Subject: air-cooled eight-GPU server for our open racks

We run AI training halls that have no liquid cooling, and we need a server for them: eight 1,000 W GPU modules on their common baseboard (416 mm wide, 547 mm deep, data connectors along the front edge). The same box holds the host computer: two 350 W CPUs, 32 memory modules, eight 2.5 inch NVMe drives 15 mm thick and twelve full-height PCIe cards. Count on 12 kW in all. We will take 1,000 a year.

It goes into a 21-inch open rack and fills 8 OU: 537 mm wide, 380.7 mm high at most, and 787.5 mm from the front posts' catch faces to the rear stop. Over everything that sticks out it may be 1,100 mm deep. Power comes from the vertical busbar behind the middle of the server, at 48 to 54 V; the bar can stand 2.5 mm off centre to either side. Four people lift the server onto the rails, so 100 kg is the limit.

Air enters from the cold aisle at up to 35 °C and may leave no more than 18 K warmer.

Drives are swapped from the cold aisle and fans from the hot aisle, live and without tools. The host computer must come out to the cold aisle while the server stays in the rack. Nothing pressed to release should need over 30 N. Plugging or unplugging a drive, a fan or the host should need no more than 100 N at the hand.

The enclosure's metalwork, mouldings and assembly should cost under €2,000 a server, without electronics, fans and heat sinks. The maker is a sheet-metal shop with an electronics assembly line. Its paint booth takes nothing over half a metre, and there is no money for press tools for large panels.

**Design reasoning**

**What 12 kW asks for**

At 48 V, 12 kW is 250 A. At 18 K rise and 35 °C inlet the air needed is 12,000 / (1.15 × 1,005 × 18) = 0.58 m³/s, or 580 l/s. The mechanical cases are a 100 kg lift by hand, a push onto the busbar, and many plugs mating at once when the host goes home.

**Two levels, with a step between them**

Eight modules 88 mm wide do not fit abreast in 537 mm, so they stand in two rows of four. The GPUs take the upper level and the host the lower.

A flat division loses too much. Upright cards need 120 mm brackets, so the host's front is 160 mm high, under a shelf at 173 mm. A GPU deck at that height would take 69 mm from the heat sinks. But the CPUs' sinks end 97 mm above the server's underside. So the deck starts 235 mm behind the front and lies at 104 mm, over the low rear part of the host. Each GPU gets a stack of 81 aluminium fins, 200 mm high, with about 1.9 m² of surface; a deck at 173 mm would leave about 53 fins.

The host is a drawer on plain steel channels. Putting the GPUs on slides too would add nearly 30 kg of moving mass for a rare repair. They stay behind, screwed to a sled that lifts out once the server stands on a bench, its lid and the host are out and the power cables to it and across it are undone. If it were only drawn forward far enough for this, the server would keep less than 30 mm on the rack's rails and tip out, so four people must first lift it from the rack by its handles, two of them holding the front pair before it is drawn out far enough to hang the rear pair.

**Moving the air**

The baseboard fills the deck almost to the rear wall, so the fans go behind that wall, where the depth limit leaves room. Sixteen 92 mm fans stand in four rows at 93 mm and four columns, with a 73 mm lane in the middle for the busbar. Fans of 120 mm would fit only one column on each side of that lane.

Twelve deep fans serve the GPUs and four shallow ones the host. Their free delivery is 12 × 99 + 4 × 85 = 1,530 l/s, just over two and a half times the need; the sinks will use up much of that. A hood between the two rows of sinks and a baffle under the lid keep air from going round them. The upper front's vents are hexagons: 5 mm across flats at 6.3 mm pitch in the panel, 4.4 mm at 5.65 mm in its covers. These fields are 61 to 63% open, with webs of 1.25 to 1.3 mm, just over one sheet thickness.

**Taking power from a bar that wanders**

GPUs, baseboard and GPU fans draw 8,000 + 700 + 12 × 130 = 10,260 W, or 214 A at 48 V. The host side keeps 1,740 W, or 36 A. With three 100 A clips, one of them for the host, the other two would carry 107 A each. Five clips are used: four share the GPU side at 53 A each and the fifth feeds the host. Each hangs on two shoulder screws in slots that let it move 3 mm to either side.

**Docking the host in one movement**

Loose data cables between host and GPUs would have to be unplugged by hand behind the drives. Instead an upright bridge board on the drawer carries four plugs that meet the baseboard's front edge. Two 5 mm guide pins enter 10.5 mm before the plugs. A power plug meets its socket at the drawer's rear end.

A wide steel lever drives this. The hand acts 138 mm below the pivot and two noses bear on the shelf 22 mm above it, so 100 N gives 100 × (138 + 22) / 22 = 730 N on the drawer. Turning it 40 degrees moves the drawer 14 mm, more than the 8.8 mm of power plug engagement, and drops the noses 0.9 mm clear of the shelf.

The lever has its own posts to stop it, but if it meets them late, the 730 N bear on the drawer's rear stop, 8.2 mm above its foot. A foot 80 mm wide, enough to carry the power socket, would bend at about 310 MPa, too much for this soft sheet. So the foot is 240 mm wide and has six rivets, which brings the stress down to 730 × 8.2 / 58.6 mm³ = 102 MPa. Beside the socket the stop ends only 16 mm above the server's underside and stays below the motherboard, out of the air's way.

**Drives and fans without tools**

Eight drives stand upright at 17.3 mm pitch between the two groups of six cards. Each carrier has a button and a lever. The lever's heel draws the drive in by a slot in the cage floor, and its toe pushes it out against the cage's lip. A fan module is held by a barb in a spring finger of 0.46 mm stainless strip; pushing the finger aside frees it.

**Holding and lifting the server**

Two stainless spring blades inside the walls have teeth that stand 3 mm out behind the rack's posts. A blade is a strip 52 mm wide and 0.91 mm thick that bends from its first rivets, 58 mm behind the tooth. At the finger, 112 mm from those rivets, it needs about 12 N to draw the tooth in by 3 mm; the foam gasket adds to that. A post that pushes the tooth in needs 29 N and bends the strip at the rivet holes with 29 × 58 / 6.2 mm³ = 270 MPa, more than the 210 MPa or so that soft 304 stands. So the strip is quarter-hard 304, which yields at about 500 MPa and still takes the blade's tight bends.

The server fills the rack's width, so fixed lifting handles are out. Four handles hang on keyhole studs, and lifting pulls the studs into the narrow ends of their slots. If two handles take all 100 kg, each stud presses on 5 × 1.21 mm of wall with 245 N, or 41 MPa.

**Making a thousand a year within the cost**

The cost aim and the small paint booth settle the shell: galvanised steel of 1.21 mm, punched on a turret or cut by laser, bent on a brake and joined with flush rivets. A welded shell would need dressing and painting. Punched sheet asks for one thickness, bend radii of about one thickness, and holes kept clear of bends.

Progressive dies are kept for smaller pieces in number: 12,000 card blanks, 16,000 fan boxes and 4,000 front covers a year. Carriers, drive levers and fan grips are moulded in flame-retardant PC-ABS, with draft and no undercuts that a slide or blade can't form. The sled, the host's lever and the lifting plates are laser-cut from 1.9 mm steel.

Bought: baseboard, GPU modules, vapour chambers, fans, clips, connectors, drives, plungers, clinch hardware, rivets and screws.

**Order of assembly**

1. Fit rails, power boards and their cages to the walls, and fan columns and clips to the rear wall.
2. Rivet floor, walls, deck and rear wall together.
3. Lower the loaded sled, slide it forward and let its plungers drop in.
4. Slide in the finished host drawer, then fit the shelf over the lever's noses, and the front panel.
5. Add pull handles, rack latches, covers, drive carriers and fans; last the lid and lifting handles.

**Check against the brief**

- Rack fit: met on nominal sizes only. 537 mm wide, with only the latch teeth outside that once the lifting handles are off; 380.5 mm high; 787.5 mm from teeth to rear stop. The height margin is only 0.2 mm and the width has none, so the tolerances of bends and rivet holes must be worked out and the nominal sizes cut to suit, and the lid must stay flat.
- Depth: met, 965 mm from pull handles to fan grips, of 1,100 mm allowed.
- Mass: estimated at 82 kg without memory modules and cards, to be weighed.
- Busbar 2.5 mm off centre: not shown. The clips float 3 mm, which leaves 0.5 mm for the server's own play in the rack, and their jaws widen by only 2 mm a side to catch the bar. That play must be worked out and a clip with a wider mouth chosen.
- Supply of 48 to 54 V: open. Baseboard, GPU modules, converters and fans are listed at 54 V; each must be specified down to 48 V.
- GPUs, CPUs, memory and drives: met, all have places, though the 32 memory sockets are only positions on the motherboard and not in the model yet.
- Twelve full-height cards: met for half-length cards only. A card longer than about 210 mm would meet the GPU deck; in the innermost slot on the left, tall parts would meet the bridge board at about 175 mm. The buyer must be asked how long the cards are; longer ones need a new layout.
- Air rise of 18 K: to be tested. The rear GPUs breathe air that the front row has warmed by 4,000 / (1.15 × 1,005 × 0.43) = 8 K, if three quarters of the air passes there. But with that share the GPU side's 10,260 W would warm its air by 21 K. Its fans must draw at least 10,260 / (1.15 × 1,005 × 18) = 0.49 m³/s through the sinks, whose resistance at that flow has to be worked out.
- Tool-free swaps, and host out to the cold aisle: met, if spare drives are kept ready in carriers; two screws hold each drive in its carrier.
- 30 N to release: to be tested; the rack latch works out at 12 N before its gasket's share.
- 100 N to plug: to be tested with the chosen connectors.
- Cost: not costed; metalwork, mouldings and assembly must be priced against the €2,000 before release. Galvanised sheet, rivets, plain slides and no press tools for large panels serve it.

Weak spots that I accept or must watch:

- The drive levers' slots open only about 15% of each bay, less than the 40% that the backplane's vents open behind it. Drive temperature needs a test.
- Docking pushes the sled toward its release direction, so its two plungers carry that load. Even if one took all 730 N, it would press on 4 × 1.21 mm of deck with 151 MPa, which the sheet stands in bearing.
- Changing the backplane means taking the host out and undoing ten screws.
- The network jack's latch sizes and the drive socket's offsets must be checked against their standards before tooling.

design.py (build123d, millimetres) builds the pieces and their assembly, and ends with product, the parts list, where each made piece names the folder of its shop programs. Its other words: bodies: what moves as one, the first standing still; joins: how the copies of a body hold; joints: a tree, each at 0 in the pose drawn; stops: copies that meet at the end of a range; followers: pushed along until they touch; springs: their two ends; cables: drawn only; order: each copy with the way it comes from, and how far; show: about six seconds of the product at work; pushed: stays until it is moved on; bends: pressed aside as the other moves; limbs: a latch, tab or flap that bends as part of its piece; yearly: how many are made in a year; spec: the ratings, loads, sizes and flows of such a product; tools: tool points with their payload. Part 1 of 3:

FILE: design.py
"""Air-cooled eight-GPU server, 8 OU, for a 21-inch open rack with a 48 V busbar."""
from functools import cache
from math import cos, dist, radians, sin, sqrt, tan

from build123d import *


ADD, CUT = Mode.ADD, Mode.SUBTRACT
RIGHT, LEFT, BACK, FRONT, UP, DOWN = (1, 0, 0), (-1, 0, 0), (0, 1, 0), (0, -1, 0), (0, 0, 1), (0, 0, -1)
SIDES = (-1, 1)

# Sheet gauges; every bend has an inside radius of one thickness unless another is given
T, THIN, THICK = 1.21, 0.76, 1.9
BEND = 2 * T
RIVET_HOLE, SINK_D, COLLAR_H, CLINCH_D = 3.4, 5.2, 1.1, 4.2
DRAFT = 0.6

# Shell: open rack 8 OU, 787.5 from the latch teeth to the rear stop
WIDTH, HEIGHT, DEPTH = 537, 380.5, 853
OUT, TOP = WIDTH / 2, HEIGHT - T
IN = OUT - T
FLAT = IN - BEND
TOOTH_Y = 26
REAR = TOOTH_Y + 787.5
JOGGLE, JOGGLE_Z = 1.4, (356, 363)
FLOOR_Y, SHELF_Z, DECK_Z, DECK_Y = 12, 173, 104, 235
BRIM_Y, CHANNEL_X, CHANNEL_Z = 94, 23, 365

# Lid and its latch
LID_PINS_Y, LID_PIN_Z, LID_TRAVEL = (30, 220, 400, 580, 760), 371.5, 10
LIP_PIN_Z, WELL_X, WELL_Y, WELL_Z = 370, 9.5, (22, 100), 368.5
LID_PIVOT, LID_CATCH_Y = (27, 374), 85.5
BAFFLE_Y, BAFFLE_T = 324, 1.5

# Upper front
COVER, COVER_X, COVER_Z, COVER_SCREW = (216, 72.5), 119.4, (235.3, 332.3), (102.8, 28.5)
SEAM = 0.6
COARSE, FINE, CARD_VENT = (5, 6.3), (4.4, 5.65), (2.7, 3.7)  # hexagons: across flats, pitch
BAR_D, PULL_X, PULL_Z, PULL_SPAN, PULL_OUT, PULL_R = 7.938, 181, 189, 60, 38, 12
PULL_THREAD = ((4, 10), (3.3, 12))  # M4 and its core hole
BLADE_T, BLADE_X, BLADE_Z, BLADE_H, BLADE_ROOT = 0.91, 246, 227.5, 52, 78
BLADE_SLOT = (234, 247.5)

# Lifting handles
LIFT_Y, LIFT_Z, LIFT_SPAN, LIFT_DROP, LIFT_END = (244, 664), 212, 96, 46, 32
STUD, PLUNGER_Z, KEYHOLE = (48, 10), 17, 7  # keyholes behind the plate

# Host tray
TRAY_X, TRAY_Z, TRAY_Y, TRAY_TOP = 259, 10, (10, 640), 170
PAN = TRAY_Z + T
RAIL_Z, RAIL_H, RAIL_Y = 49, 26, (4, 630)  # plain channels for the tray's slides
KEEPER, KEEPER_LEAD, KEEPER_SCREWS = (6.35, 20, 19.05), 30, ((12, -4.5), (12, 4.5))
FASCIA_Z, PORTS_X, PORTS_Z = 130.5, 83.5, 108.5
HATCH, HATCH_X, HATCH_Z, HATCH_SCREW = (154, 28), 168, 150.2, 71.5
SLOT_Y, SLOT_TOP, SLOT_PITCH, SLOT_IN, BLANK_T = 22, 132, 20.32, 88, 0.91
SLOT_POST = (99, 119)
SLOTS = {side: [first + i * SLOT_PITCH for i in range(6)] for side, first in ((-1, -232.6), (1, 136.8))}
CARDS_X = SLOTS[-1] + SLOTS[1]
LANCE_Y, LANCE = SLOT_Y + T + BLANK_T + 0.3 + T / 2, (8, 6)
TAG_X, TAG_Y, TAG_TOP, TAG_W, TAG_TRAVEL, TAG_RIVETS_Y = -215.5, (-17, 110), TRAY_Z - 0.2, 33, 45, (42, 52)
BAIL_X, BAIL_Z, BAIL_PIVOT, BAIL_NOSE, BAIL_BACK = 84.5, 11, (30, 150), 22, 20
BAIL_SPACER, BAIL_SHOULDER = (15.875, 5.5), (8, 2.5)  # diameter and length
CATCH_PIVOT, CATCH_X, CATCH_SPRING, CATCH_PIN_Y = (-16, 27), -73.5, (-79.5, -27), 9
CATCH_ROOF, CATCH_PARTING, CATCH_OPEN, CATCH_PRESS, CATCH_SHOULDER = 35, -79.7, 0.3 - BAIL_X, 11, 6

# Drive cage: 2.5 inch drives, 69.85 x 100.45 x 15, side holes 14 and 90.6 from the connector's end
CAGE_X, CAGE_Z, CAGE_H, CAGE_Y, BAY_PITCH = 77.5, 25.5, 81.5, 121, 17.3
BAYS_X = [(i - 3.5) * BAY_PITCH for i in range(8)]
DRIVE, DRIVE_Y = (15, 100.45, 69.85), 16
DRIVE_END, DRIVE_MID = DRIVE_Y + DRIVE[1], CAGE_H / 2
SOCKET_X, SOCKET_Z = 3.5 - DRIVE[0] / 2, DRIVE_MID - 4.8  # SFF-8223: the plug lies 3.5 over the drive's base and 4.8 off its middle, toward the power pins
PEGS_X, PEGS_Y = 3 - DRIVE[0] / 2, (DRIVE_END - 14, DRIVE_END - 90.6)  # two screws below the drive and a peg above it
DRIVE_LOW, DRIVE_HIGH, ARM_T, ARM_X = DRIVE_MID - DRIVE[2] / 2, DRIVE_MID + DRIVE[2] / 2, 2.5, 1.2
BEZEL_X, BEZEL_Y, POCKET_X, POCKET_Y, BAY_PLAY = 7.5, 14, 5.3, 12, 0.3
BEZEL_VENTS_Z = (10, 22, 29.5, 37, 44.5, 52, 64.5)
GUIDE, KEY, KEY_AT = (90, 3, 2.5), (3, 3), (4.15, 30)  # guides: length, gap, height; keys: width, length
LEVER_PIVOT, LEVER_OPEN, HEEL_X, HEEL_SLOT = (4.5, 8), 45, 3.5, (3.9, 11.3)
BUTTON_PIVOT, BUTTON_PRESS, BUTTON_SPRING, SPRING_PEG = (5, 64.75), 16, (1, 71), 2.6
LEVER_COIL = {"wire": 0.4, "radius": 1.6, "pitch": 0.45, "turn": 1905, "heading": -50, "legs": (6.4, 10.5), "x": 2.2}
PIPE, PIPES_X, PIPE_Z = 2, (0, 5), DRIVE_HIGH + 3.2  # the left lamp stands clear of the roof's guide
SHIELD_T, FINGER_W, FINGERS_Z, TAIL_X = 0.1, 7.2, [9.8 + 8.5 * i for i in range(8)], (1.5, 3.7)
FILLER_X, FILLER_Y, FILLER_TAB, FILLER_TABS_Y = 4 * BAY_PITCH, 3.6, 5, (9.5, 111)

# Boards and what stands on them
PCB, HEAVY_PCB = 1.6, 2.4
HOST_Z = TRAY_Z + 10
HOST_TOP = HOST_Z + HEAVY_PCB
HOST_X, HOST_Y, HOST_NOTCH = 246, (62, 636), (85, 156)
HOST_HOLES = [(s * x, y) for s in SIDES for x, y in ((220, 68), (140, 68), (232, 200), (100, 200), (232, 440), (232, 620), (60, 620))] + [(0, 345)]
CPUS, CPU_SINK, CPU_SCREW, CPU_BASE_T = [(-102, 441), (102, 441)], (78, 112), (32, 50), 4.6
CPU_TOP = HOST_TOP + 10
CPU_FINS = {"thickness": 0.3, "pitch": 1.8, "count": 43, "size": (60, 88)}  # the CPUs' sinks come with the server and stand fitted
SWITCHES, SWITCH_PINS = [(x, 281) for x in (-113, -30, 47, 126)], ((-19.5, -21), (19.5, 21))
SWITCH_SINK = (46, 52, 24)
HUBS, CHIP_H = [(-181, 285), (187, 285)], 3
SKIVED = {"length": 52, "root": 2.5, "fin": 0.4, "pitch": 1.6, "height": 10, "count": 20}
PORT_Z = CAGE_Z + CAGE_H + 7
PORT_TOP = PORT_Z + PCB
PORT_BOARD, NIC = (71, 2, 100), (-32, 62)
PORT_HOLES = [(BAYS_X[i] + PEGS_X + 8.65, y) for i in (0, 7) for y in (10, 92)]
JACKS_X, JACK = (-42.5, -27.4, -6), (15, 21, 13)
JACK_Y, JACK_FLOOR = -0.5, 1.6
JACK_PORT, JACK_SLOT, JACK_NECK = (11.9, 6.8), (6.3, 8.4), (4.06, 9.9)  # RJ45, IEC 60603-7: width, and height over the port's floor
JACK_CATCH, JACK_STOP, JACK_NOSE, JACK_NOSE_Z = 2.4, 6.3, 8.5, 5  # the lips' length; room behind them for the plug's body and nose
PORTS = {"Micro-USB": (12.5, 7.6, 2.8, 1.6), "USB-C": (28.6, 3.3, 9, 5.7), "Mini-DP": (45.3, 8.4, 5.4, 3.6)}  # x, width, height, axis over the board
BUTTONS_X, BUTTON_Z, LAMP, RESET = (19.2, 36.5), 126.2, (13.2, 129.6), (28.9, 129)
BACKPLANE_X, BACKPLANE_Z, VENT_W, VENTS_X = 74, (13.5, 119), 9.6, [x + SOCKET_X + BAY_PITCH / 2 for x in BAYS_X]
BRACE, BRACE_Y, BRACE_Z = (20, 14), CAGE_Y + PCB + 6, CAGE_Z + SOCKET_Z  # depth and height
VENTS_Z, BRACE_HOLES = ((31, BRACE_Z - 4), (BRACE_Z + 4, 99)), [(x, BRACE_Z) for x in VENTS_X[::2]]
FLOOR_HOLES, ROOF_HOLES = [(s * 60, CAGE_Z - 7) for s in SIDES], [(s * x, CAGE_Z + CAGE_H + 7) for x in (20, 60) for s in SIDES]
BACKPLANE_HOLES, ROOF_POST = FLOOR_HOLES + ROOF_HOLES, 3  # standoffs beside the headers keep their vias off the roof's flange
BRIDGE_Y, BRIDGE_X, BRIDGE_Z = 200, 128, (104, 168)
BRIDGE_HOLES = [(x, z) for x in (-87, 87) for z in (110, 160)]
LINKS_X, LINK_Z, LINK, GUIDE_PIN_X = (-102, -48, 48, 102), 135, (34, 19), 75
HOST_HEADERS = {"drive power": (-228, 240), "port power": (-228, 275), "drive data": (-20, 335), "port data": (165, 335)}
BACKPLANE_HEADERS = {"drive power": (-40, 112), "drive data": (0, 112)}
PORT_HEADERS = {"port power": (-5, 90), "port data": (35, 90)}
LINK_HEADERS, BRIDGE_SOCKETS, HEADER_H = [(x, 225) for x in LINKS_X], [(x, 119) for x in LINKS_X], 8
DIMMS = [(s * (first + 7.3 * i), CPUS[0][1]) for s in SIDES for first in (3.65, 149.25) for i in range(8)]
CARD_SOCKETS, M2_COVER, MANAGER = [(x - 6.5, 119) for x in CARDS_X], (-150, 300), (213, 222)
INLET_Y, INLET_Z, INLET, INLET_PINS = HOST_Y[1] - 13, HOST_TOP + 7, (40, 14), [5.5 * (i - 1.5) for i in range(4)]

# GPU deck
SLED_X, SLED_Z, SLED_PLUNGER = 226, DECK_Z + T, (216, 280)
SLED_STUDS = [(s * 215, y) for s in SIDES for y in (305, 740)]
BASE_X, BASE_Y, BASE_Z = 208, (238, 785), SLED_Z + 10
BASE_TOP = BASE_Z + 6
BASE_HOLES = [(s * 199, y) for s in SIDES for y in (255, 400, 620, 770)]
GPUS = [((i - 1.5) * 89, y) for y in (404, 669) for i in range(4)]
GPU, GPU_SCREW, GPU_TOP = (88, 168), (32, 78.5), 354
MODULE_H, CHAMBER_H, SOLDER = 12, 6, 0.05
GPU_FINS = {"thickness": 0.3, "pitch": 2.5, "count": 81, "size": (GPU[0] - 2 * THIN - 2 * SOLDER, 146)}
RISER = (3.1, 130)  # slots for the vapour chamber's two uprights
RISERS = [(s * 21.5, (GPU_FINS["size"][1] - RISER[1]) / 2) for s in SIDES]
FINS_Z = BASE_TOP + MODULE_H + CHAMBER_H + 6
FINS_TOP = FINS_Z + (GPU_FINS["count"] - 1) * GPU_FINS["pitch"] + GPU_FINS["thickness"]
CREST = (15.875, 126, 6.35)
HOOD_X, HOOD_Y = 178, (490, 583)
FEED = (196, 680)  # the baseboard's 54 V terminals
POWER_Y, POWER_Z, POWER_BOARD, POWER_CAGE = 440, 267.5, (190, 110), (210, 135, 41)
POWER_HOLES = [(u, v) for u in (-88, 0, 88) for v in (-49, 49)]
POWER_LUGS = [(74, 16 * i - 40) for i in range(6)]  # plus and minus in turn: two feeds and the outlet
FAN_HEADERS = [(40 - 18 * i, 40) for i in range(6)]

# Rear: 92 mm fans, holes 82.5 apart
FAN, FAN_HOLES, FAN_Y, GPU_FAN, HOST_FAN = 92, 82.5, 832, 76, 38
COLUMNS_X, ROWS_Z = (-198, -87, 87, 198), (51, 144, 237, 330)
BOX_X, FAN_PORT, PLUG = FAN / 2 + 0.1 + THIN, 86, (-37, 37)
COLUMN_X = BOX_X + 0.24 + T
RIB, RIB_Y = (22, 3, 1.4), 1
BARB, BARB_Y, BARB_Z, BARB_RISE = (8, 8), 25, 22, 20
LEAF_T, LEAF_ROOT, LEAF_W, GRIP_T = 0.46, 838, 20, 2.5
FLANGE, HOOK_W, HOOK_WINDOW, HOOK_WINDOWS = 4, 2.6, (1.6, 3.2), [(s * (FAN_HOLES / 2 - 2.6), t * FAN_HOLES / 2) for s in SIDES for t in SIDES]
CLIPS_Z, CLIP = [65 + 72 * i for i in range(5)], (20, 22)


def at(x, y, z, way=UP):
    """A place whose z axis points along way."""
    return Location(Plane((x, y, z), z_dir=way))


def both(x, y, z, way=RIGHT):
    """A place and its mirror image on the left."""
    return [at(s * x, y, z, (s * way[0], *way[1:])) for s in SIDES]


def corners(u, v):
    return [(a * u, b * v) for a in SIDES for b in SIDES]


# Places of repeated units and of fasteners
COVERS = [Pos(s * COVER_X, 0, z) for s in SIDES for z in COVER_Z]
HATCHES = [Pos(s * HATCH_X, 0, HATCH_Z) for s in SIDES]
LIFTS = [Pos(s * OUT, y, LIFT_Z) * Rot(0, 0, 90 - 90 * s) for s in SIDES for y in LIFT_Y]
RAILS = [Pos(0, 0, RAIL_Z) * Rot(0, turn, 0) for turn in (180, 0)]
KEEPERS = [rail * Pos(IN, 1, s * (RAIL_H + KEEPER[2]) / 2) for rail in RAILS for s in SIDES]
POWER = [Location(Plane((s * OUT, POWER_Y, POWER_Z), x_dir=BACK, z_dir=(-s, 0, 0))) for s in SIDES]
BAYS = [Pos(x, 0, CAGE_Z) for x in BAYS_X]
HOST_FANS = [Pos(x, FAN_Y, ROWS_Z[0]) for x in COLUMNS_X]
GPU_FANS = [Pos(x, FAN_Y, z) for z in ROWS_Z[1:] for x in COLUMNS_X]
FANS = [(place, GPU_FAN) for place in GPU_FANS] + [(place, HOST_FAN) for place in HOST_FANS]
RAIL_RIVETS = [at(OUT, y, 0, RIGHT) for y in (57, 162, 337, 600)]
RUNNER_RIVETS = [at(TRAY_X + T, y, 0, RIGHT) for y in (40, 230, 420, 610)]
CAGE_RIVETS = [at(u, v, 0, DOWN) for u, v in corners(85, POWER_CAGE[1] / 2 + 7)]
COLUMN_RIVETS = [at(x, REAR - T, z + 46.5, FRONT) for x in (-26, 26) for z in ROWS_Z[::2]]
COMB_RIVETS = [at(COLUMN_X - T, 830, z + BARB_Z, LEFT) for z in ROWS_Z]
COVER_SCREWS = [at(x, 0, z, FRONT) for x, z in corners(*COVER_SCREW)]
HATCH_SCREWS = [at(s * HATCH_SCREW, 0, 0, FRONT) for s in SIDES]
DRIVE_SCREWS = [at(PEGS_X, y, DRIVE_LOW - ARM_T, DOWN) for y in PEGS_Y]
RIVETS = {
    "floor": [p for y in (56, 190, 350, 510, 670, 780) for p in both(OUT, y, 9.5)],
    "rail": [rail * p for rail in RAILS for p in RAIL_RIVETS],
    "deck": [p for y in (277, 440, 600, 760) for p in both(OUT, y, 94)],
    "shelf": [p for y in (27, 98) for p in both(OUT, y, 163)],
    "front": [p for z in (187, 238, 289, 340) for p in both(OUT, 11, z)],
    "rear": [p for z in (30, 130, 230, 330) for p in both(OUT, REAR - 10, z)],
    "power cage": [place * p for place in POWER for p in CAGE_RIVETS],
    "post": [at(0, 0, 187.6 + 55.7 * i, FRONT) for i in range(4)],
    "channel": [p for y in (20, 58, 86) for p in both(CHANNEL_X + 7, y, TOP, UP)],
    "column": [Pos(x, 0, 0) * p for x in COLUMNS_X for p in COLUMN_RIVETS],
    "stop": [p for x in (25, 65, 105) for p in both(x, TRAY_Y[1] + 12, T, DOWN)],
    "well": [p for y in (26, 96) for p in both(16.5, y, HEIGHT, UP)],
    "runner": [rail * p for rail in RAILS for p in RUNNER_RIVETS],
    "slot panel": [p for z in (28, 110) for p in both(TRAY_X, 15, z)] + [p for x in (110, 240) for p in both(x, 15, TRAY_Z, DOWN)],
    "cage": [p for y in (30, 95) for z in (CAGE_Z - 7, CAGE_Z + CAGE_H + 7) for p in both(CAGE_X + T, y, z)],
    "cage foot": [p for y in (55, 130) for p in both(86, y, TRAY_Z, DOWN)],
    "cage lip": [at(x, 0, 19, FRONT) for x in (-49.5, 0, 49.5)],
    "fascia": both(84.5, 0, 141, FRONT) + [p for z in (142, 162) for p in both(TRAY_X, 20, z)],
}
BLADE_RIVETS = [p for y in (85, 106) for s in SIDES for p in both(OUT, y, BLADE_Z + 11 * s)]
PAN_SCREWS = {
    "blank": [at(x, 16, SLOT_TOP + BLANK_T) for x in CARDS_X],
    "host": [at(x, y, HOST_TOP) for x, y in HOST_HOLES],
    "port": [at(x, y, PORT_TOP) for x, y in PORT_HOLES],
    "backplane": [at(x, CAGE_Y + PCB, z, BACK) for x, z in BACKPLANE_HOLES],
    "brace": [at(x, CAGE_Y, z, FRONT) for x, z in BRACE_HOLES],
    "brace end": [p for y in (7, 15) for p in both(CAGE_X + T, BRACE_Y + y, BRACE_Z)],
    "bridge": [at(x, BRIDGE_Y + HEAVY_PCB, z, BACK) for x, z in BRIDGE_HOLES],
    "power": [place * at(u, v, 8 + HEAVY_PCB) for place in POWER for u, v in POWER_HOLES],
    "hood": [p for y in (HOOD_Y[0] + 12, HOOD_Y[1] - 12) for p in both(HOOD_X + 8, y, BASE_TOP + THIN, UP)],
    "inlet": both(INLET[0] / 2 + 10, TRAY_Y[1] + T + 2, INLET_Z, BACK),
}
SUNK_SCREWS = {
    "cover": [cover * p for cover in COVERS for p in COVER_SCREWS],
    "hatch": [hatch * p for hatch in HATCHES for p in HATCH_SCREWS],
    "keeper": [keeper * at(T, y, z, RIGHT) for keeper in KEEPERS for y, z in KEEPER_SCREWS],
    **{f"drive {n}": [bay * p for p in DRIVE_SCREWS] for n, bay in enumerate(BAYS, 1)},
}
LARGE_SCREWS = {
    "pull": [p for s in SIDES for p in both(PULL_X + s * PULL_SPAN / 2, BEND, PULL_Z, BACK)],
    "baseboard": [at(x, y, BASE_TOP) for x, y in BASE_HOLES],
}
CLIP_SCREWS = [p for z in CLIPS_Z for p in both(21, REAR - T - 3.2, z, FRONT)]
PINS = {
    "lid": [p for y in LID_PINS_Y for p in both(OUT, y, LID_PIN_Z, LEFT)] + both(COVER_X, -T, LIP_PIN_Z, BACK),
}
POSTS = {
    "host": [at(x, y, TRAY_Z) for x, y in HOST_HOLES],
    "bail": both(CAGE_X, BAIL_BACK + CLINCH_D / 2, 60),
    "channel": [at(0, LID_CATCH_Y, CHANNEL_Z)],
    "slot panel": both(SLOT_POST[0], SLOT_Y, SLOT_POST[1], BACK),
}
STUDS = {
    **{f"lift {n}": [place * at(0, s * STUD[0], STUD[1], RIGHT) for s in SIDES] for n, place in enumerate(LIFTS, 1)},
    "sled": [at(x, y, SLED_Z) for x, y in SLED_STUDS],
}
PLUNGERS = [place * at(0, 0, PLUNGER_Z, RIGHT) for place in LIFTS] + both(*SLED_PLUNGER, SLED_Z, UP)
PIVOT_NUTS = both(CAGE_X, *BAIL_PIVOT, LEFT)
CATCH_PIN = at(-CAGE_X, CATCH_PIN_Y, CATCH_PIVOT[1], LEFT)
BRACE_POSTS = [at(x, BRACE_Y, z, FRONT) for x, z in BRACE_HOLES]
ROOF_POSTS = [at(x, CAGE_Y - ROOF_POST, z, BACK) for x, z in ROOF_HOLES]


# Features. Each works on the piece that is being built. A sketch across x has y and z, across y x and z, across z x and y.
def across(axis, where):
    return {"x": Plane.YZ.offset(where), "y": Plane.XZ.offset(-where), "z": Plane.XY.offset(where)}[axis]


def pull(sketch, axis, span, mode=ADD, taper=0):
    """Extrudes a sketch from one end of span to the other."""
    way = {"x": RIGHT, "y": BACK, "z": UP}[axis]
    extrude(sketch.sketch, abs(span[1] - span[0]), dir=Vector(way) * (1 if span[1] > span[0] else -1), mode=mode, taper=taper)


def prism(axis, span, points, r=0, mode=ADD, taper=0):
    with BuildSketch(across(axis, span[0])) as sketch:
        Polygon(*points, align=None)
        if r:
            fillet(sketch.vertices(), r)
    pull(sketch, axis, span, mode, taper)


def pads(axis, span, size, centres=((0, 0),), r=0, mode=ADD, taper=0):
    """Rectangles of one size."""
    with BuildSketch(across(axis, span[0])) as sketch, Locations(*centres):
        RectangleRounded(*size, r) if r else Rectangle(*size)
    pull(sketch, axis, span, mode, taper)


def rounds(axis, span, d, centres=((0, 0),), mode=ADD, taper=0):
    with BuildSketch(across(axis, span[0])) as sketch, Locations(*centres):
        Circle(d / 2)
    pull(sketch, axis, span, mode, taper)


def block(xs, ys, zs, mode=ADD):
    with Locations(tuple(sum(span) / 2 for span in (xs, ys, zs))):
        Box(*(abs(b - a) for a, b in (xs, ys, zs)), mode=mode)

def strip(axis, span, path, t=T, r=None):
    """Sheet bent along a path, with the metal on the path's left."""
    r, path = r or t, [Vector(p) for p in path]
    lefts = [Vector(UP).cross(b - a).normalized() for a, b in zip(path, path[1:])]
    far = [p + (a + b) * t / (1 + a.dot(b)) for p, a, b in zip(path, lefts[:1] + lefts, lefts + lefts[-1:])]
    with BuildSketch(across(axis, span[0])) as sketch:
        Polygon(*path, *far[::-1], align=None)
        for near, other, a, b in zip(path[1:], far[1:], lefts, lefts[1:]):
            for point, radius in zip((near, other), (r + t, r) if a.cross(b).Z > 0 else (r, r + t)):
                fillet(sketch.vertices().sort_by_distance(point)[0], radius)
    pull(sketch, axis, span)

def honeycomb(pitch, first, columns, rows):
    """Centres of upright columns of hexagons, from the top left; odd columns stand half a pitch higher."""
    return [(first[0] + i * pitch * sqrt(3) / 2, first[1] - (j - i % 2 / 2) * pitch) for i in range(columns) for j in range(rows)]


def perforated(part, span, flats, centres, turn=0):
    """Hexagon vents through the sheet that lies across y in span, drawn as inner wires of its two faces."""
    hexagon = Plane.XZ * RegularPolygon(flats / 2, 6, major_radius=False, rotation=turn).wire()
    faces = part.faces()
    skins = [faces.filter_by(Plane.XZ).filter_by_position(Axis.Y, y - 0.01, y + 0.01).sort_by(SortBy.AREA)[-1] for y in span]
    pierced_skins = [Face(skin.outer_wire(), [*skin.inner_wires(), *[Pos(x, y, z) * hexagon for x, z in centres]]) for skin, y in zip(skins, span)]
    cell = Shell.extrude(hexagon, (0, span[1] - span[0], 0))
    walls = [wall for x, z in centres for wall in (Pos(x, span[0], z) * cell).faces()]
    return Solid(Shell([*(faces - skins), *pierced_skins, *walls]))


def sunk(*groups):
    """Holes through two sheets for flush rivets or screws; the first sheet is countersunk."""
    with Locations(*[place for group in groups for place in group]):
        CounterSinkHole(RIVET_HOLE / 2, SINK_D / 2, depth=3, counter_sink_angle=90)


def pierced(places, d, depth=3):
    with Locations(*places):
        Cylinder(d / 2, 2 * depth, mode=CUT)


def collars(places, under, d=3):
    """Tapped collars for screws that clamp a piece of thickness under."""
    with Locations(*[place * Pos(0, 0, -under - (T + COLLAR_H) / 2) for place in places]):
        Cylinder((d + T) / 2, T + COLLAR_H)
        Cylinder(d / 2, T + COLLAR_H, mode=CUT)


def keyholes(axis, span, studs, way):
    """Each holds a stud, which comes free when it has moved along way."""
    with BuildSketch(across(axis, span[0])) as sketch, Locations(*[Pos(stud) * Rot(0, 0, way) for stud in studs]):
        SlotCenterPoint((KEYHOLE / 2 + 0.1, 0), (KEYHOLE, 0), 5.4)
        with Locations((KEYHOLE, 0)):
            Circle(4.3)
    pull(sketch, axis, span, CUT)


def drafted(half, points, parting=0):
    """A moulded profile, drawn along x from the parting plane to both sides."""
    for end in (-half, half):
        prism("x", (parting, end), points, taper=DRAFT)


def spun(*profile):
    with BuildSketch(Plane.XZ) as sketch:
        Polygon(*profile, align=None)
    revolve(sketch.sketch, Axis.Z)


def bent_bar(path, r):
    with BuildLine() as line:
        FilletPolyline(*path, radius=r)
    with BuildSketch(Plane(path[0], z_dir=Vector(path[1]) - Vector(path[0]))) as sketch:
        Circle(BAR_D / 2)
    sweep(sketch.sketch, line.wire())


# Shell
@cache
def make_right_wall():
    edge, slit = TOP - 1, 2.4
    with BuildPart() as wall:
        strip("y", (0, DEPTH), [(250, 0), (OUT, 0), (OUT, JOGGLE_Z[0]), (OUT - JOGGLE, JOGGLE_Z[1]), (OUT - JOGGLE, edge)])
        span = (240, OUT)
        block(span, (0, FLOOR_Y), (0, 8), CUT)
        block(span, (REAR, DEPTH), (0, 122), CUT)
        block(span, (REAR, DEPTH), (JOGGLE_Z[0] - 3, TOP), CUT)
        pads("x", span, (60, 4), [(DEPTH, z + 46.5) for z in ROWS_Z[1:3]], mode=CUT)
        for y in LID_PINS_Y:  # J-slots
            mouth, low, high = y - LID_TRAVEL - CLINCH_D / 2, LID_PIN_Z - 2.3, LID_PIN_Z + 2.3
            prism("x", span, [(mouth, edge), (mouth, low), (y + 3, low), (y + 3, high), (mouth + 6, high), (mouth + 6, edge)], mode=CUT)
        for y in range(190, 740, 90):  # contact fingers under the lid's flange
            prism("x", span, [(y, edge), (y, 369), (y - 22, 369), (y - 22, 369 + slit), (y - slit, 369 + slit), (y - slit, edge)], mode=CUT)
        pads("x", span, (22, 22), [(TOOTH_Y + 10, BLADE_Z + 16 * s) for s in SIDES], mode=CUT)
        keyholes("x", span, [(y + s * STUD[0], LIFT_Z + STUD[1]) for y in LIFT_Y for s in SIDES], -90)
        pierced(PLUNGERS[2:4], 4.4)
        pierced([POWER[1] * at(u, v, 0) for u, v in POWER_HOLES], CLINCH_D)
        sunk(*[RIVETS[name] for name in ("floor", "rail", "deck", "shelf", "front", "rear", "power cage")], BLADE_RIVETS, SUNK_SCREWS["keeper"])
    return wall.part


def make_left_wall():
    return mirror(make_right_wall(), Plane.YZ)


def make_floor():
    with BuildPart() as floor:
        strip("x", (-FLAT, FLAT), [(FLOOR_Y, TRAY_Z - 1), (FLOOR_Y, T), (REAR, T)])
        strip("y", (FLOOR_Y + 10, REAR - 20), [(-IN, 16), (-IN, T), (IN, T), (IN, 16)])
        pads("y", (0, 20), (TAG_W + 4, 6), [(TAG_X, TRAY_Z - 1)], mode=CUT)
        sunk(RIVETS["floor"], RIVETS["stop"])
    return floor.part


def make_deck():
    with BuildPart() as deck:
        strip("x", (-FLAT, FLAT), [(DECK_Y, BASE_Z - 1), (DECK_Y, DECK_Z), (REAR - T, DECK_Z)])
        strip("y", (DECK_Y + 10, REAR - 20), [(IN, 87), (IN, SLED_Z), (-IN, SLED_Z), (-IN, 87)])
        keyholes("z", (DECK_Z, SLED_Z), SLED_STUDS, 90)
        pierced(PLUNGERS[4:], 4.4)
        sunk(RIVETS["deck"])
    return deck.part


def make_sled():
    """Carries the baseboard. It is lowered onto the deck and slid forward until two plungers drop in."""
    with BuildPart() as sled:
        strip("y", (BASE_Y[0] + 2, BASE_Y[1]), [(-SLED_X, BASE_TOP), (-SLED_X, SLED_Z), (SLED_X, SLED_Z), (SLED_X, BASE_TOP)], THICK)
        pads("z", (SLED_Z, BASE_Z), (330, 210), [(0, 385), (0, 640)], r=10, mode=CUT)
        rounds("z", (SLED_Z, BASE_Z), 7.1, BASE_HOLES, CUT)
        pierced(STUDS["sled"], 5)
        pierced(PLUNGERS[4:], 6.4)
    return sled.part


def make_shelf():
    under = SHELF_Z - T
    with BuildPart() as shelf:
        strip("y", (T + BEND, 130), [(IN, 156), (IN, SHELF_Z), (-IN, SHELF_Z), (-IN, 156)])
        for screw in LARGE_SCREWS["pull"]:  # tabs that back the pull handles
            strip("x", (screw.position.X - 6, screw.position.X + 6), [(T, PULL_Z + 6), (T, under), (10, under)])
        pierced(LARGE_SCREWS["pull"], 4.5)
        pads("z", (under, SHELF_Z), (5, 8.6), [(s * (BAIL_X + THICK / 2), BAIL_PIVOT[0] + 0.2) for s in SIDES], mode=CUT)  # seats of the bail's noses
        sunk(RIVETS["shelf"])
    return shelf.part


def cover_outline(size, notch, grow=0):
    """A rounded panel with a deep notch in its upper edge and a shallow one in its lower."""
    with BuildSketch(Plane.XZ) as sketch:
        RectangleRounded(size[0] + 2 * grow, size[1] + 2 * grow, 5 + grow)
        with Locations((0, size[1] / 2)):
            Rectangle(notch - 2 * grow, 12 - 2 * grow, mode=CUT)
        with Locations((0, -size[1] / 2 - 1)):
            Rectangle(notch - 2 * grow, 4.6 - 2 * grow, mode=CUT)
    return sketch.sketch


def make_front_panel():
    def vented(x, z):
        by_handle = min(abs(x + PULL_X + s * PULL_SPAN / 2) for s in SIDES) < 8
        return (x < -233 and z > 260) or (x < -255 and z > 195) or 278 < z < 290 or (z < 193 and not by_handle)

    left = [p for p in honeycomb(COARSE[1], (-256.5, 364.5), 46, 31) if p[1] > 177 and vented(*p)]
    with BuildPart() as panel:
        strip("x", (-FLAT, FLAT), [(BRIM_Y, TOP), (0, TOP), (0, SHELF_Z)])
        strip("z", (SHELF_Z + 3, JOGGLE_Z[0] - 2), [(-IN, 17), (-IN, 0), (IN, 0), (IN, 17)])
        block((-CHANNEL_X, CHANNEL_X), (7, BRIM_Y), (TOP - T, TOP), CUT)
        pads("z", (TOP - T, TOP), (8, 12), [(s * FLAT, LID_PINS_Y[0] - LID_TRAVEL) for s in SIDES], mode=CUT)
        extrude([place * cover_outline(COVER, 15, SEAM).face() for place in COVERS], T, dir=BACK, mode=CUT)
        pads("y", (0, T), (BLADE_SLOT[1] - BLADE_SLOT[0], BLADE_H + 2), [(s * sum(BLADE_SLOT) / 2, BLADE_Z) for s in SIDES], mode=CUT)
        rounds("y", (0, T), 4.8, [(s * COVER_X, LIP_PIN_Z) for s in SIDES], CUT)
        pierced(LARGE_SCREWS["pull"], 4.5)
        sunk(RIVETS["front"], RIVETS["post"], RIVETS["channel"])
    return perforated(panel.part, (0, T), COARSE[0], [(s * x, z) for x, z in left for s in SIDES])


def make_cover():
    def vented(x, z):
        return abs(z) < 32 and dist((abs(x), abs(z)), COVER_SCREW) > 7.5 and not (abs(x) < 11 and not -30 < z < 24)

    field = honeycomb(FINE[1], (-21 * FINE[1] * sqrt(3) / 2, 5 * FINE[1]), 43, 12)
    with BuildPart() as cover:
        extrude(cover_outline(COVER, 15), T, dir=BACK)
        sunk(COVER_SCREWS)
    return perforated(cover.part, (0, T), FINE[0], [p for p in field if vented(*p)])


def ledge(height, screws):
    with BuildPart() as part:
        block((-5, 10), (T, BEND), (-height / 2, height / 2))
        collars([at(0, 0, z, FRONT) for z in screws], T)
    return part.part


def make_cover_ledge():
    return ledge(COVER[1] + 6, (-COVER_SCREW[1], COVER_SCREW[1]))


def make_hatch_ledge():
    return ledge(HATCH[1] + 8, (0,))


def make_post():
    with BuildPart() as post:
        strip("z", (SHELF_Z + 2, CHANNEL_Z - 1), [(-6.5, T), (6.5, T), (6.5, 30)])
        sunk(RIVETS["post"])
    return post.part


def hat(half, brim, low, high):
    """Underside of a hat section that is open upward."""
    return [(-brim, high), (-half, high), (-half, low), (half, low), (half, high), (brim, high)]


def make_channel():
    with BuildPart() as channel:
        strip("y", (7, BRIM_Y), hat(CHANNEL_X + T, CHANNEL_X + 13, CHANNEL_Z, TOP - BEND))
        pierced(POSTS["channel"], CLINCH_D)
        sunk(RIVETS["channel"])
    return channel.part


def make_pull_handle():
    half = PULL_SPAN / 2
    with BuildPart() as handle:
        bent_bar([(-half, 0, 0), (-half, -PULL_OUT, 0), (half, -PULL_OUT, 0), (half, 0, 0)], PULL_R)
        for d, depth in PULL_THREAD:
            rounds("y", (0, -depth), d, [(-half, 0), (half, 0)], CUT)
    return handle.part


def make_rack_latch():
    """A spring blade; its two teeth stand through the wall and catch behind the rack's post."""
    half, tooth, tip = BLADE_H / 2, (TOOTH_Y, TOOTH_Y + 18), OUT + 3
    with BuildPart() as latch:
        strip("z", (-half, half), [(BLADE_X + 4, -34), (BLADE_X, -27), (BLADE_X, 4), (IN, 22), (IN, 114)], BLADE_T)
        pads("x", (IN - 2, IN), (21, 14), [(sum(tooth) / 2, s * half) for s in SIDES], mode=CUT)
        strip("y", tooth, [(tip, 5 - half), (IN, 5 - half), (IN, half - 5), (tip, half - 5)], BLADE_T)
        prism("z", (-half, half), [(tip, TOOTH_Y + 2), (tip, tooth[1]), (OUT - 0.2, tooth[1])], mode=CUT)
        sunk([Pos(0, 0, -BLADE_Z) * p for p in BLADE_RIVETS])
    return latch.part


def make_latch_gasket():
    with BuildPart() as gasket:
        block((BLADE_SLOT[0], BLADE_X - BLADE_T), (T - 6, T), (-BLADE_H / 2, BLADE_H / 2))
    return gasket.part


def make_rear_wall():
    span = (REAR - T, REAR)
    with BuildPart() as wall:
        strip("x", (-FLAT, FLAT), [(REAR, BEND), (REAR, TOP), (REAR - 20, TOP)])
        strip("z", (6, JOGGLE_Z[0] - 2), [(IN, REAR - 17), (IN, REAR), (-IN, REAR), (-IN, REAR - 17)])
        rounds("y", span, FAN_PORT, [(x, z) for x in COLUMNS_X for z in ROWS_Z], CUT)
        pads("y", span, (10.6, 10.6), [(x + PLUG[0], z + PLUG[1]) for x in COLUMNS_X for z in ROWS_Z], mode=CUT)
        pads("y", span, (CLIP[0] + 6, CLIP[1] + 4), [(0, z) for z in CLIPS_Z], mode=CUT)
        collars(CLIP_SCREWS, 3.2)
        sunk(RIVETS["rear"], RIVETS["column"])
    return wall.part


def make_rail():
    half = RAIL_H / 2
    with BuildPart() as rail:
        strip("y", RAIL_Y, [(TRAY_X + 0.4, -half), (IN, -half), (IN, half), (TRAY_X + 0.4, half)])
        sunk(RAIL_RIVETS)
    return rail.part


def make_keeper():
    """Leads the tray's runner into the rail."""
    thick, long, high = KEEPER
    with BuildPart() as keeper:
        prism("z", (-high / 2, high / 2), [(0, 0), (0, long), (-thick, long), (-thick, thick * tan(radians(KEEPER_LEAD)))])
        rounds("x", (-thick, 0), 3, KEEPER_SCREWS, CUT)
    return keeper.part


def make_tray_stop():
    """Stops the tray and carries its power socket"""
    y = TRAY_Y[1]
    with BuildPart() as stop:
        strip("x", (-120, 120), [(y, INLET_Z + 16), (y, BEND), (y + 20, BEND)])
        for s in SIDES:  # low wings beside the socket, out of the air's way
            block((s * 40, s * 120), (y, y + T), (16, INLET_Z + 17), CUT)
        pads("y", (y, y + T), (INLET[0] + 4, INLET[1] + 4), [(0, INLET_Z)], mode=CUT)
        collars(PAN_SCREWS["inlet"], 2)
        sunk(RIVETS["stop"])
    return stop.part


# Lid
def make_lid():
    with BuildPart() as lid:
        strip("y", (T, REAR - 10), [(OUT, 365), (OUT, HEIGHT), (-OUT, HEIGHT), (-OUT, 365)])
        strip("x", (-FLAT, FLAT), [(20, HEIGHT), (-T, HEIGHT), (-T, 370.5)])
        rounds("y", (-T, 0), 9, [(s * COVER_X, LIP_PIN_Z) for s in SIDES])
        block((-WELL_X, WELL_X), WELL_Y, (TOP, HEIGHT), CUT)
        pierced(PINS["lid"], CLINCH_D)
        sunk(RIVETS["well"])
    return lid.part


def make_latch_well():
    with BuildPart() as well:
        strip("y", (WELL_Y[0] - 4, WELL_Y[1] + 4), hat(WELL_X + T, 22, WELL_Z, TOP - T))
        pads("z", (WELL_Z, WELL_Z + T), (6, LID_TRAVEL + 6), [(0, LID_CATCH_Y + LID_TRAVEL / 2)], mode=CUT)
        rounds("x", (-12, 12), 2, [LID_PIVOT], CUT)
        sunk(RIVETS["well"])
    return well.part


def make_lid_lever():
    """Its tail drops behind the pin in the channel, so that the lid can't slide."""
    half, (y, z), tail = WELL_X - 0.3, LID_PIVOT, LID_CATCH_Y + CLINCH_D / 2 + 0.4 + T
    with BuildPart() as lever:
        strip("y", (y - 1.5, tail - 4), [(half, z - 2.8), (half, HEIGHT), (-half, HEIGHT), (-half, z - 2.8)])
        strip("x", (BEND - half, half - BEND), [(tail, WELL_Z + T), (tail, HEIGHT), (y, HEIGHT)])
        for s in SIDES:
            block((s * half, s * (half - T)), (y - 3, y), (z - 2.8, z + 2.8))
        rounds("x", (-half, half), 2, [LID_PIVOT], CUT)
    return lever.part


def make_baffle():
    """Hangs from the lid and closes the lanes beside and over the GPU sinks"""
    with BuildPart() as baffle:
        strip("x", (-FLAT, FLAT), [(BAFFLE_Y + 25, TOP), (BAFFLE_Y, TOP), (BAFFLE_Y, DECK_Z + 3)], BAFFLE_T)
        span = (BAFFLE_Y, BAFFLE_Y + BAFFLE_T)
        block((-HOOD_X - 1, HOOD_X + 1), span, (0, GPU_TOP + 1.5), CUT)
        block((-SLED_X - 1, SLED_X + 1), span, (0, BASE_TOP + 2), CUT)
    return baffle.part


# Lifting handles, about the middle of the bail's axis on the wall's face
LIFT_AXIS = THICK + BAR_D / 2 + 0.2


def make_lift_plate():
    with BuildPart() as plate:
        pads("x", (0, THICK), (118, 48), r=5)
        rounds("x", (0, THICK), 5, [(s * STUD[0], STUD[1]) for s in SIDES], CUT)
        rounds("x", (0, THICK), 6.4, [(0, PLUNGER_Z)], CUT)
    return plate.part


def make_lift_strap():
    half, out = BAR_D / 2 + 0.3, LIFT_AXIS + BAR_D / 2 + 0.2
    with BuildPart() as strap:
        strip("y", (-34, 34), [(THICK + 0.2, half), (out, half), (out, -half), (THICK, -half), (THICK, -22)], THICK)
    return strap.part


def lift_path():
    half = LIFT_SPAN / 2
    return [(LIFT_AXIS, y, z) for y, z in ((LIFT_END - half, 0), (-half, 0), (-half, -LIFT_DROP), (half, -LIFT_DROP), (half, 0), (half - LIFT_END, 0))]


def make_lift_bail():
    with BuildPart() as bail:
        bent_bar(lift_path(), PULL_R)
    return bail.part


# Host tray
def make_pan():
    with BuildPart() as pan:
        strip("y", TRAY_Y, [(-TRAY_X, TRAY_TOP), (-TRAY_X, TRAY_Z), (TRAY_X, TRAY_Z), (TRAY_X, TRAY_TOP)])
        prism("x", (-TRAY_X, TRAY_X), [(110, TRAY_TOP), (195, 85), (TRAY_Y[1], 85), (TRAY_Y[1], TRAY_TOP)], mode=CUT)
        strip("x", (BEND - CAGE_X, CAGE_X - BEND), [(T, CAGE_Z - 2.5), (T, TRAY_Z), (20, TRAY_Z)])
        wide, long = LANCE  # lances that hold the brackets' tips
        pads("z", (TRAY_Z, PAN), (wide, long - T / 2), [(x, LANCE_Y + (long + T / 2) / 2) for x in CARDS_X], mode=CUT)
        pads("z", (PAN, PAN + long - T / 2), (wide, T), [(x, LANCE_Y) for x in CARDS_X])
        pierced(POSTS["host"], CLINCH_D)
        pierced([at(TAG_X, y, TRAY_Z) for y in TAG_RIVETS_Y], RIVET_HOLE)
        sunk(*[RIVETS[name] for name in ("runner", "slot panel", "cage foot", "cage lip")], RIVETS["fascia"][2:])
    return pan.part


def make_runner():
    half = RAIL_H / 2 - T - 0.2
    with BuildPart() as runner:
        strip("y", (24, RAIL_Y[1]), [(TRAY_X + 6, half), (TRAY_X, half), (TRAY_X, -half), (TRAY_X + 6, -half)])
        sunk(RUNNER_RIVETS)
    return runner.part


def make_fascia():
    side = TRAY_X - T
    field = honeycomb(COARSE[1], (-15 * COARSE[1] * sqrt(3) / 2, 160.5), 31, 4)
    with BuildPart() as fascia:
        strip("z", (SLOT_TOP + 2, TRAY_TOP + 1), [(-side, 28), (-side, 0), (side, 0), (side, 28)])
        block((BEND - side, side - BEND), (0, T), (FASCIA_Z, TRAY_TOP))
        block((-PORTS_X, PORTS_X), (0, T), (PORTS_Z, FASCIA_Z))
        extrude([place * cover_outline(HATCH, 9, SEAM).face() for place in HATCHES], T, dir=BACK, mode=CUT)
        wide, _, high = JACK
        pads("y", (0, T), (wide + 0.6, high + 0.6), [(x, PORT_TOP + high / 2) for x in JACKS_X], mode=CUT)
        for x, wide, high, z in PORTS.values():
            pads("y", (0, T), (wide + 0.6, high + 0.6), [(x, PORT_TOP + z)], r=1.2, mode=CUT)
        rounds("y", (0, T), 5.6, [(x, BUTTON_Z) for x in BUTTONS_X], CUT)
        rounds("y", (0, T), 2, [LAMP, RESET], CUT)
        rounds("y", (0, T), 3, [(s * HATCH_X, HATCH_Z + 14) for s in SIDES], CUT)
        sunk(RIVETS["fascia"])
    ends = perforated(fascia.part, (0, T), FINE[0], [(s * 251, HATCH_Z + (i - 2.5) * FINE[1]) for s in SIDES for i in range(6)])
    return perforated(ends, (0, T), COARSE[0], [(x, z) for x, z in field if abs(x) < 75 or z > 149])

def make_hatch():
    field = honeycomb(FINE[1], (-14 * FINE[1] * sqrt(3) / 2, 1.5 * FINE[1]), 29, 4)
    with BuildPart() as hatch:
        extrude(cover_outline(HATCH, 9), T, dir=BACK)
        sunk(HATCH_SCREWS)
    return perforated(hatch.part, (0, T), FINE[0], [(x, z) for x, z in field if z < 9 and not (abs(x) > 66 and abs(z) < 4) and not (abs(x) < 8 and z > 4)])

def slot_panel(side):
    """Six card slots of 13.8 x 100 at 20.32, in a shallow box that opens forward."""
    slots, back, outer = SLOTS[side], SLOT_Y + T, TRAY_X - T
    low, high = sorted((side * SLOT_IN, side * outer))
    span, step = (SLOT_Y, back), COARSE[1] * sqrt(3) / 2
    field = [(x, z) for x, z in honeycomb(COARSE[1], (low + 7.2, 121.5), 29, 18) if z > 17 and min(abs(x - s) for s in slots) > 11]
    field = [(x, z) for x, z in field if not slots[0] < x < slots[-1] and dist((abs(x), z), SLOT_POST) > 7.5]
    field += [(slots[0] + i * step, 18.6) for i in range(0, 20, 2)]
    with BuildPart() as panel:
        strip("x", (low + BEND, high - BEND), [(TRAY_Y[0], PAN), (back, PAN), (back, SLOT_TOP), (3, SLOT_TOP)])
        strip("z", (PAN + BEND, SLOT_TOP - BEND), [(high, -3), (high, back), (low, back), (low, -3)])
        block((side * outer, side * (outer - T)), (-3, TRAY_Y[0]), (0, SLOT_TOP), CUT)
        prism("x", (side * SLOT_IN, side * (SLOT_IN + T)), [(-3, 58), (15, 105), (15, SLOT_TOP), (-3, SLOT_TOP)], mode=CUT)
        pads("y", span, (13.8, 100), [(x, 74.5) for x in slots], mode=CUT)
        collars([p for p in PAN_SCREWS["blank"] if p.position.X * side > 0], BLANK_T)
        sunk(RIVETS["slot panel"])
        pierced(POSTS["slot panel"], CLINCH_D)
        rounds("y", span, 2.6, [(x + SLOT_PITCH / 2, 25 + 3.9 * i) for x in slots[:-1] for i in range(26)], CUT)
    return perforated(panel.part, span, COARSE[0], field)


def make_left_slot_panel():
    return slot_panel(-1)


def make_right_slot_panel():
    return slot_panel(1)


def make_blank():
    """PCIe bracket, 120 x 18.42."""
    flats, pitch = CARD_VENT
    back, top, half = SLOT_Y + T + BLANK_T, SLOT_TOP + BLANK_T, 18.42 / 2
    field = [((i - 1.5 + j % 2 / 2) * pitch, 26 + j * pitch * sqrt(3) / 2) for j in range(31) for i in range(4 - j % 2)]
    with BuildPart() as blank:
        strip("x", (-half, half), [(back, top - 120), (back, top), (11.5, top)], BLANK_T)
        for s in SIDES:
            prism("y", (SLOT_Y, back), [(s * x, top - 120 + z) for x, z in ((5.1, 0), (5.1, 3), (half, 7), (half, 0))], mode=CUT)
        rounds("z", (SLOT_TOP, top), 3.6, [(0, 16)], CUT)
    return perforated(blank.part, (back - BLANK_T, back), flats, field, 30)


@cache
def make_right_cage_wall():
    face = CAGE_X + T
    with BuildPart() as wall:
        strip("z", (PAN + BEND, TRAY_TOP - BEND), [(96, BRIDGE_Y), (CAGE_X, BRIDGE_Y), (CAGE_X, T), (102, T)])
        block((CAGE_X, 96), (150, BRIDGE_Y), (0, BRIDGE_Z[0]), CUT)
        block((PORTS_X, 102), (0, 3), (0, 134), CUT)
        block((CAGE_X, 102), (0, T + BEND), (158, TRAY_TOP), CUT)
        strip("y", (45, 140), [(CAGE_X, 30), (CAGE_X, PAN), (92, PAN)])
        strip("y", (52, 190), [(90, TRAY_TOP), (CAGE_X, TRAY_TOP), (CAGE_X, 150)])
        pierced(PIVOT_NUTS, 5.4)
        pierced(POSTS["bail"], CLINCH_D)
        collars([p for p in PAN_SCREWS["bridge"] if p.position.X > face], HEAVY_PCB)
        collars([HATCHES[1] * HATCH_SCREWS[0]], T)
        pierced(PAN_SCREWS["brace end"], RIVET_HOLE)
        sunk(RIVETS["cage"], RIVETS["cage foot"], RIVETS["fascia"])
    return wall.part


def make_left_cage_wall():
    with BuildPart() as wall:
        add(make_right_cage_wall().mirror(Plane.YZ))
        block((-PORTS_X, -CAGE_X), (0, 4.5), (24.5, 43.5), CUT)  # the catch's way to its pin
        pierced([CATCH_PIN], CLINCH_D)
    return wall.part


def cage_plate(face, way, front, back):
    """Floor (way -1) or roof (way 1) of the drive cage: a guide for each carrier, flanges turned away from the drives."""
    rim, (long, gap, high) = face + 12 * way, GUIDE
    strip("y", (16, 108), [(-CAGE_X, rim), (-CAGE_X, face), (CAGE_X, face), (CAGE_X, rim)][::way])
    strip("x", (BEND - CAGE_X, CAGE_X - BEND), [*front, (back, face), (back, rim)][::way])
    lips = [(x + PEGS_X, s) for x in BAYS_X for s in SIDES]
    pads("z", (face, face - way * high), (T, long), [(x + s * (gap + T) / 2, BEZEL_Y + long / 2) for x, s in lips])
    pads("z", (face, face + way * T), (high, long), [(x + s * (gap / 2 + T + high / 2), BEZEL_Y + long / 2) for x, s in lips], mode=CUT)
    pads("z", (face, face + way * T), (T + 0.3, FILLER_TAB + 0.3), [(s * (FILLER_X + T / 2), y) for s in SIDES for y in FILLER_TABS_Y], mode=CUT)
    sunk(RIVETS["cage"])


def make_cage_floor():
    with BuildPart() as floor:
        cage_plate(CAGE_Z, -1, [(0, CAGE_Z - 12), (0, CAGE_Z)], CAGE_Y)
        collars(PAN_SCREWS["backplane"][:len(FLOOR_HOLES)], PCB)
        span = (CAGE_Z - T, CAGE_Z)
        pads("z", span, (2 * HEEL_X + 0.9, HEEL_SLOT[1] - HEEL_SLOT[0]), [(x, sum(HEEL_SLOT) / 2) for x in BAYS_X], mode=CUT)  # seats of the levers' heels
        (wide, long), (u, y) = KEY, KEY_AT  # lances that stop a carrier which is put in upside down
        pads("z", span, (wide, long - T / 2), [(x + u, y + (long + T / 2) / 2) for x in BAYS_X], mode=CUT)
        pads("z", (CAGE_Z, CAGE_Z + long - T / 2), (wide, T), [(x + u, y) for x in BAYS_X])
        sunk(RIVETS["cage lip"])
    return floor.part


def make_cage_roof():
    with BuildPart() as roof:
        cage_plate(CAGE_Z + CAGE_H, 1, [(T, CAGE_Z + CAGE_H)], CAGE_Y - ROOF_POST + T)
        pierced(ROOF_POSTS, CLINCH_D, 2)
        pierced([at(x, y, CAGE_Z + CAGE_H) for x, y in PORT_HOLES], CLINCH_D, 2)
    return roof.part


def make_filler():
    """Closes the lane beside the end carrier; its tabs stand in the cage's floor and roof."""
    with BuildPart() as filler:
        strip("z", (0.1 - DRIVE_MID, DRIVE_MID - 0.1), [(FILLER_X, DRIVE_END), (FILLER_X, FILLER_Y), (CAGE_X - 0.1, FILLER_Y)])
        pads("x", (FILLER_X, FILLER_X + T), (FILLER_TAB, CAGE_H + 2 * T), [(y, 0) for y in FILLER_TABS_Y])
    return filler.part


def make_brace():
    """Backs the backplane behind its row of sockets; screwed to the cage's walls, it comes out with the board"""
    (high, deep), face = BRACE, BRACE_Y - T
    low, top = BRACE_Z - high / 2, BRACE_Z + high / 2
    with BuildPart() as brace:
        strip("x", (BEND - CAGE_X, CAGE_X - BEND), [(face + deep, top), (face, top), (face, low), (face + deep, low)])
        strip("z", (low + BEND, top - BEND), [(-CAGE_X, face + 21), (-CAGE_X, face), (CAGE_X, face), (CAGE_X, face + 21)])
        pierced(BRACE_POSTS, CLINCH_D)
        collars(PAN_SCREWS["brace end"], T)
    return brace.part


def make_bail():
    """The tray's lever: its noses stand in the shelf and cam the tray into and out of its connectors."""
    (y, z), out, bend = BAIL_PIVOT, BAIL_X + THICK, BAIL_Z + 2 * THICK
    cheek = [(-38, bend), (-38, 35), (20.5, 107), (20.5, z), (y - 4, z + BAIL_NOSE), (y + 4, z + BAIL_NOSE), (39.5, z), (39.5, 100), (BAIL_BACK, 75), (BAIL_BACK, bend)]
    with BuildPart() as bail:
        strip("y", (-38, -12), [(-out, 30), (-out, BAIL_Z), (out, BAIL_Z), (out, 30)], THICK)
        for s in SIDES:
            prism("x", (s * BAIL_X, s * out), cheek)
            rounds("x", (s * BAIL_X, s * out), 8, [(y, z + BAIL_NOSE)])
        rounds("x", (-out, out), BAIL_SHOULDER[0] + 0.2, [BAIL_PIVOT], CUT)
        rounds("x", (-out, 0), 4, [CATCH_PIVOT], CUT)
    return bail.part


def make_bail_spacer():
    """Spreads the pivot's load over the cage's wall and keeps the cheek off it."""
    with BuildPart() as spacer:
        rounds("z", (0, BAIL_SPACER[1]), BAIL_SPACER[0])
        rounds("z", (0, BAIL_SPACER[1]), 4.2, mode=CUT)
    return spacer.part


def catch_hollows():
    """Open toward the bail's cheek; the front one holds the spring."""
    front = [(-31, 14), (-23, 14), (-23, 30), (-19, 32.5), (-11, 32.5), (-11, 37), (-23, CATCH_ROOF), (-31, CATCH_ROOF)]
    with BuildPart() as hollows:
        for outline in (front, [(-21, 14), (-14, 14), (-14, 20), (-10.5, 21), (-10.5, 23), (-16, 22.2), (-21, 23)]):
            prism("x", (CATCH_OPEN, CATCH_X - 2.5), outline, taper=DRAFT)
    return hollows.part


def make_catch():
    """Its hook drops behind the pin on the cage's wall, level with its pivot; its leg rests on the rear edge of the bail's bar."""
    hollows, z, hook, over = catch_hollows(), CATCH_PIVOT[1], CATCH_PIN_Y + CLINCH_D / 2 + 0.1, CATCH_PIVOT[1] + CLINCH_D / 2 + 0.2
    body = [(-33, 16.8), (-23, 16.8), (-12, 19), (-12, BAIL_Z), (-8.5, BAIL_Z), (-8, 40), (-33, CATCH_ROOF + 2)]
    finger = [(-9, over), (hook, over), (hook, z - 1), (hook + 2, z - 1), (hook + 7.5, z + 4), (hook + 7.5, z + 6), (hook, z + 9), (-9, z + 10)]
    with BuildPart() as catch:
        for end in (CATCH_OPEN, CATCH_X):
            prism("x", (CATCH_PARTING, end), body, taper=DRAFT)
            rounds("x", (CATCH_PARTING, end), CATCH_SHOULDER + 0.2, [CATCH_PIVOT], CUT, -DRAFT)
        prism("x", (CATCH_PARTING, CATCH_OPEN), finger, taper=DRAFT)
        add(hollows, mode=CUT)
    return catch.part


def make_tag():
    half, (front, back), span = TAG_W / 2, TAG_Y, (TAG_TOP - 1.6, TAG_TOP)
    first, last = TAG_RIVETS_Y[0] - 2, TAG_RIVETS_Y[1] + 2 + TAG_TRAVEL
    with BuildPart() as tag:
        prism("z", span, [(-half, back), (-half, front + 9), (5 - half, front), (half - 5, front), (half, front + 9), (half, back)], r=2)
        pads("z", (TAG_TOP, TAG_TOP + 1), (TAG_W - 12, 1.2), [(0, front + 3), (0, front + 6)])
        pads("z", span, (4.4, last - first), [(0, (first + last) / 2)], mode=CUT)
    return tag.part
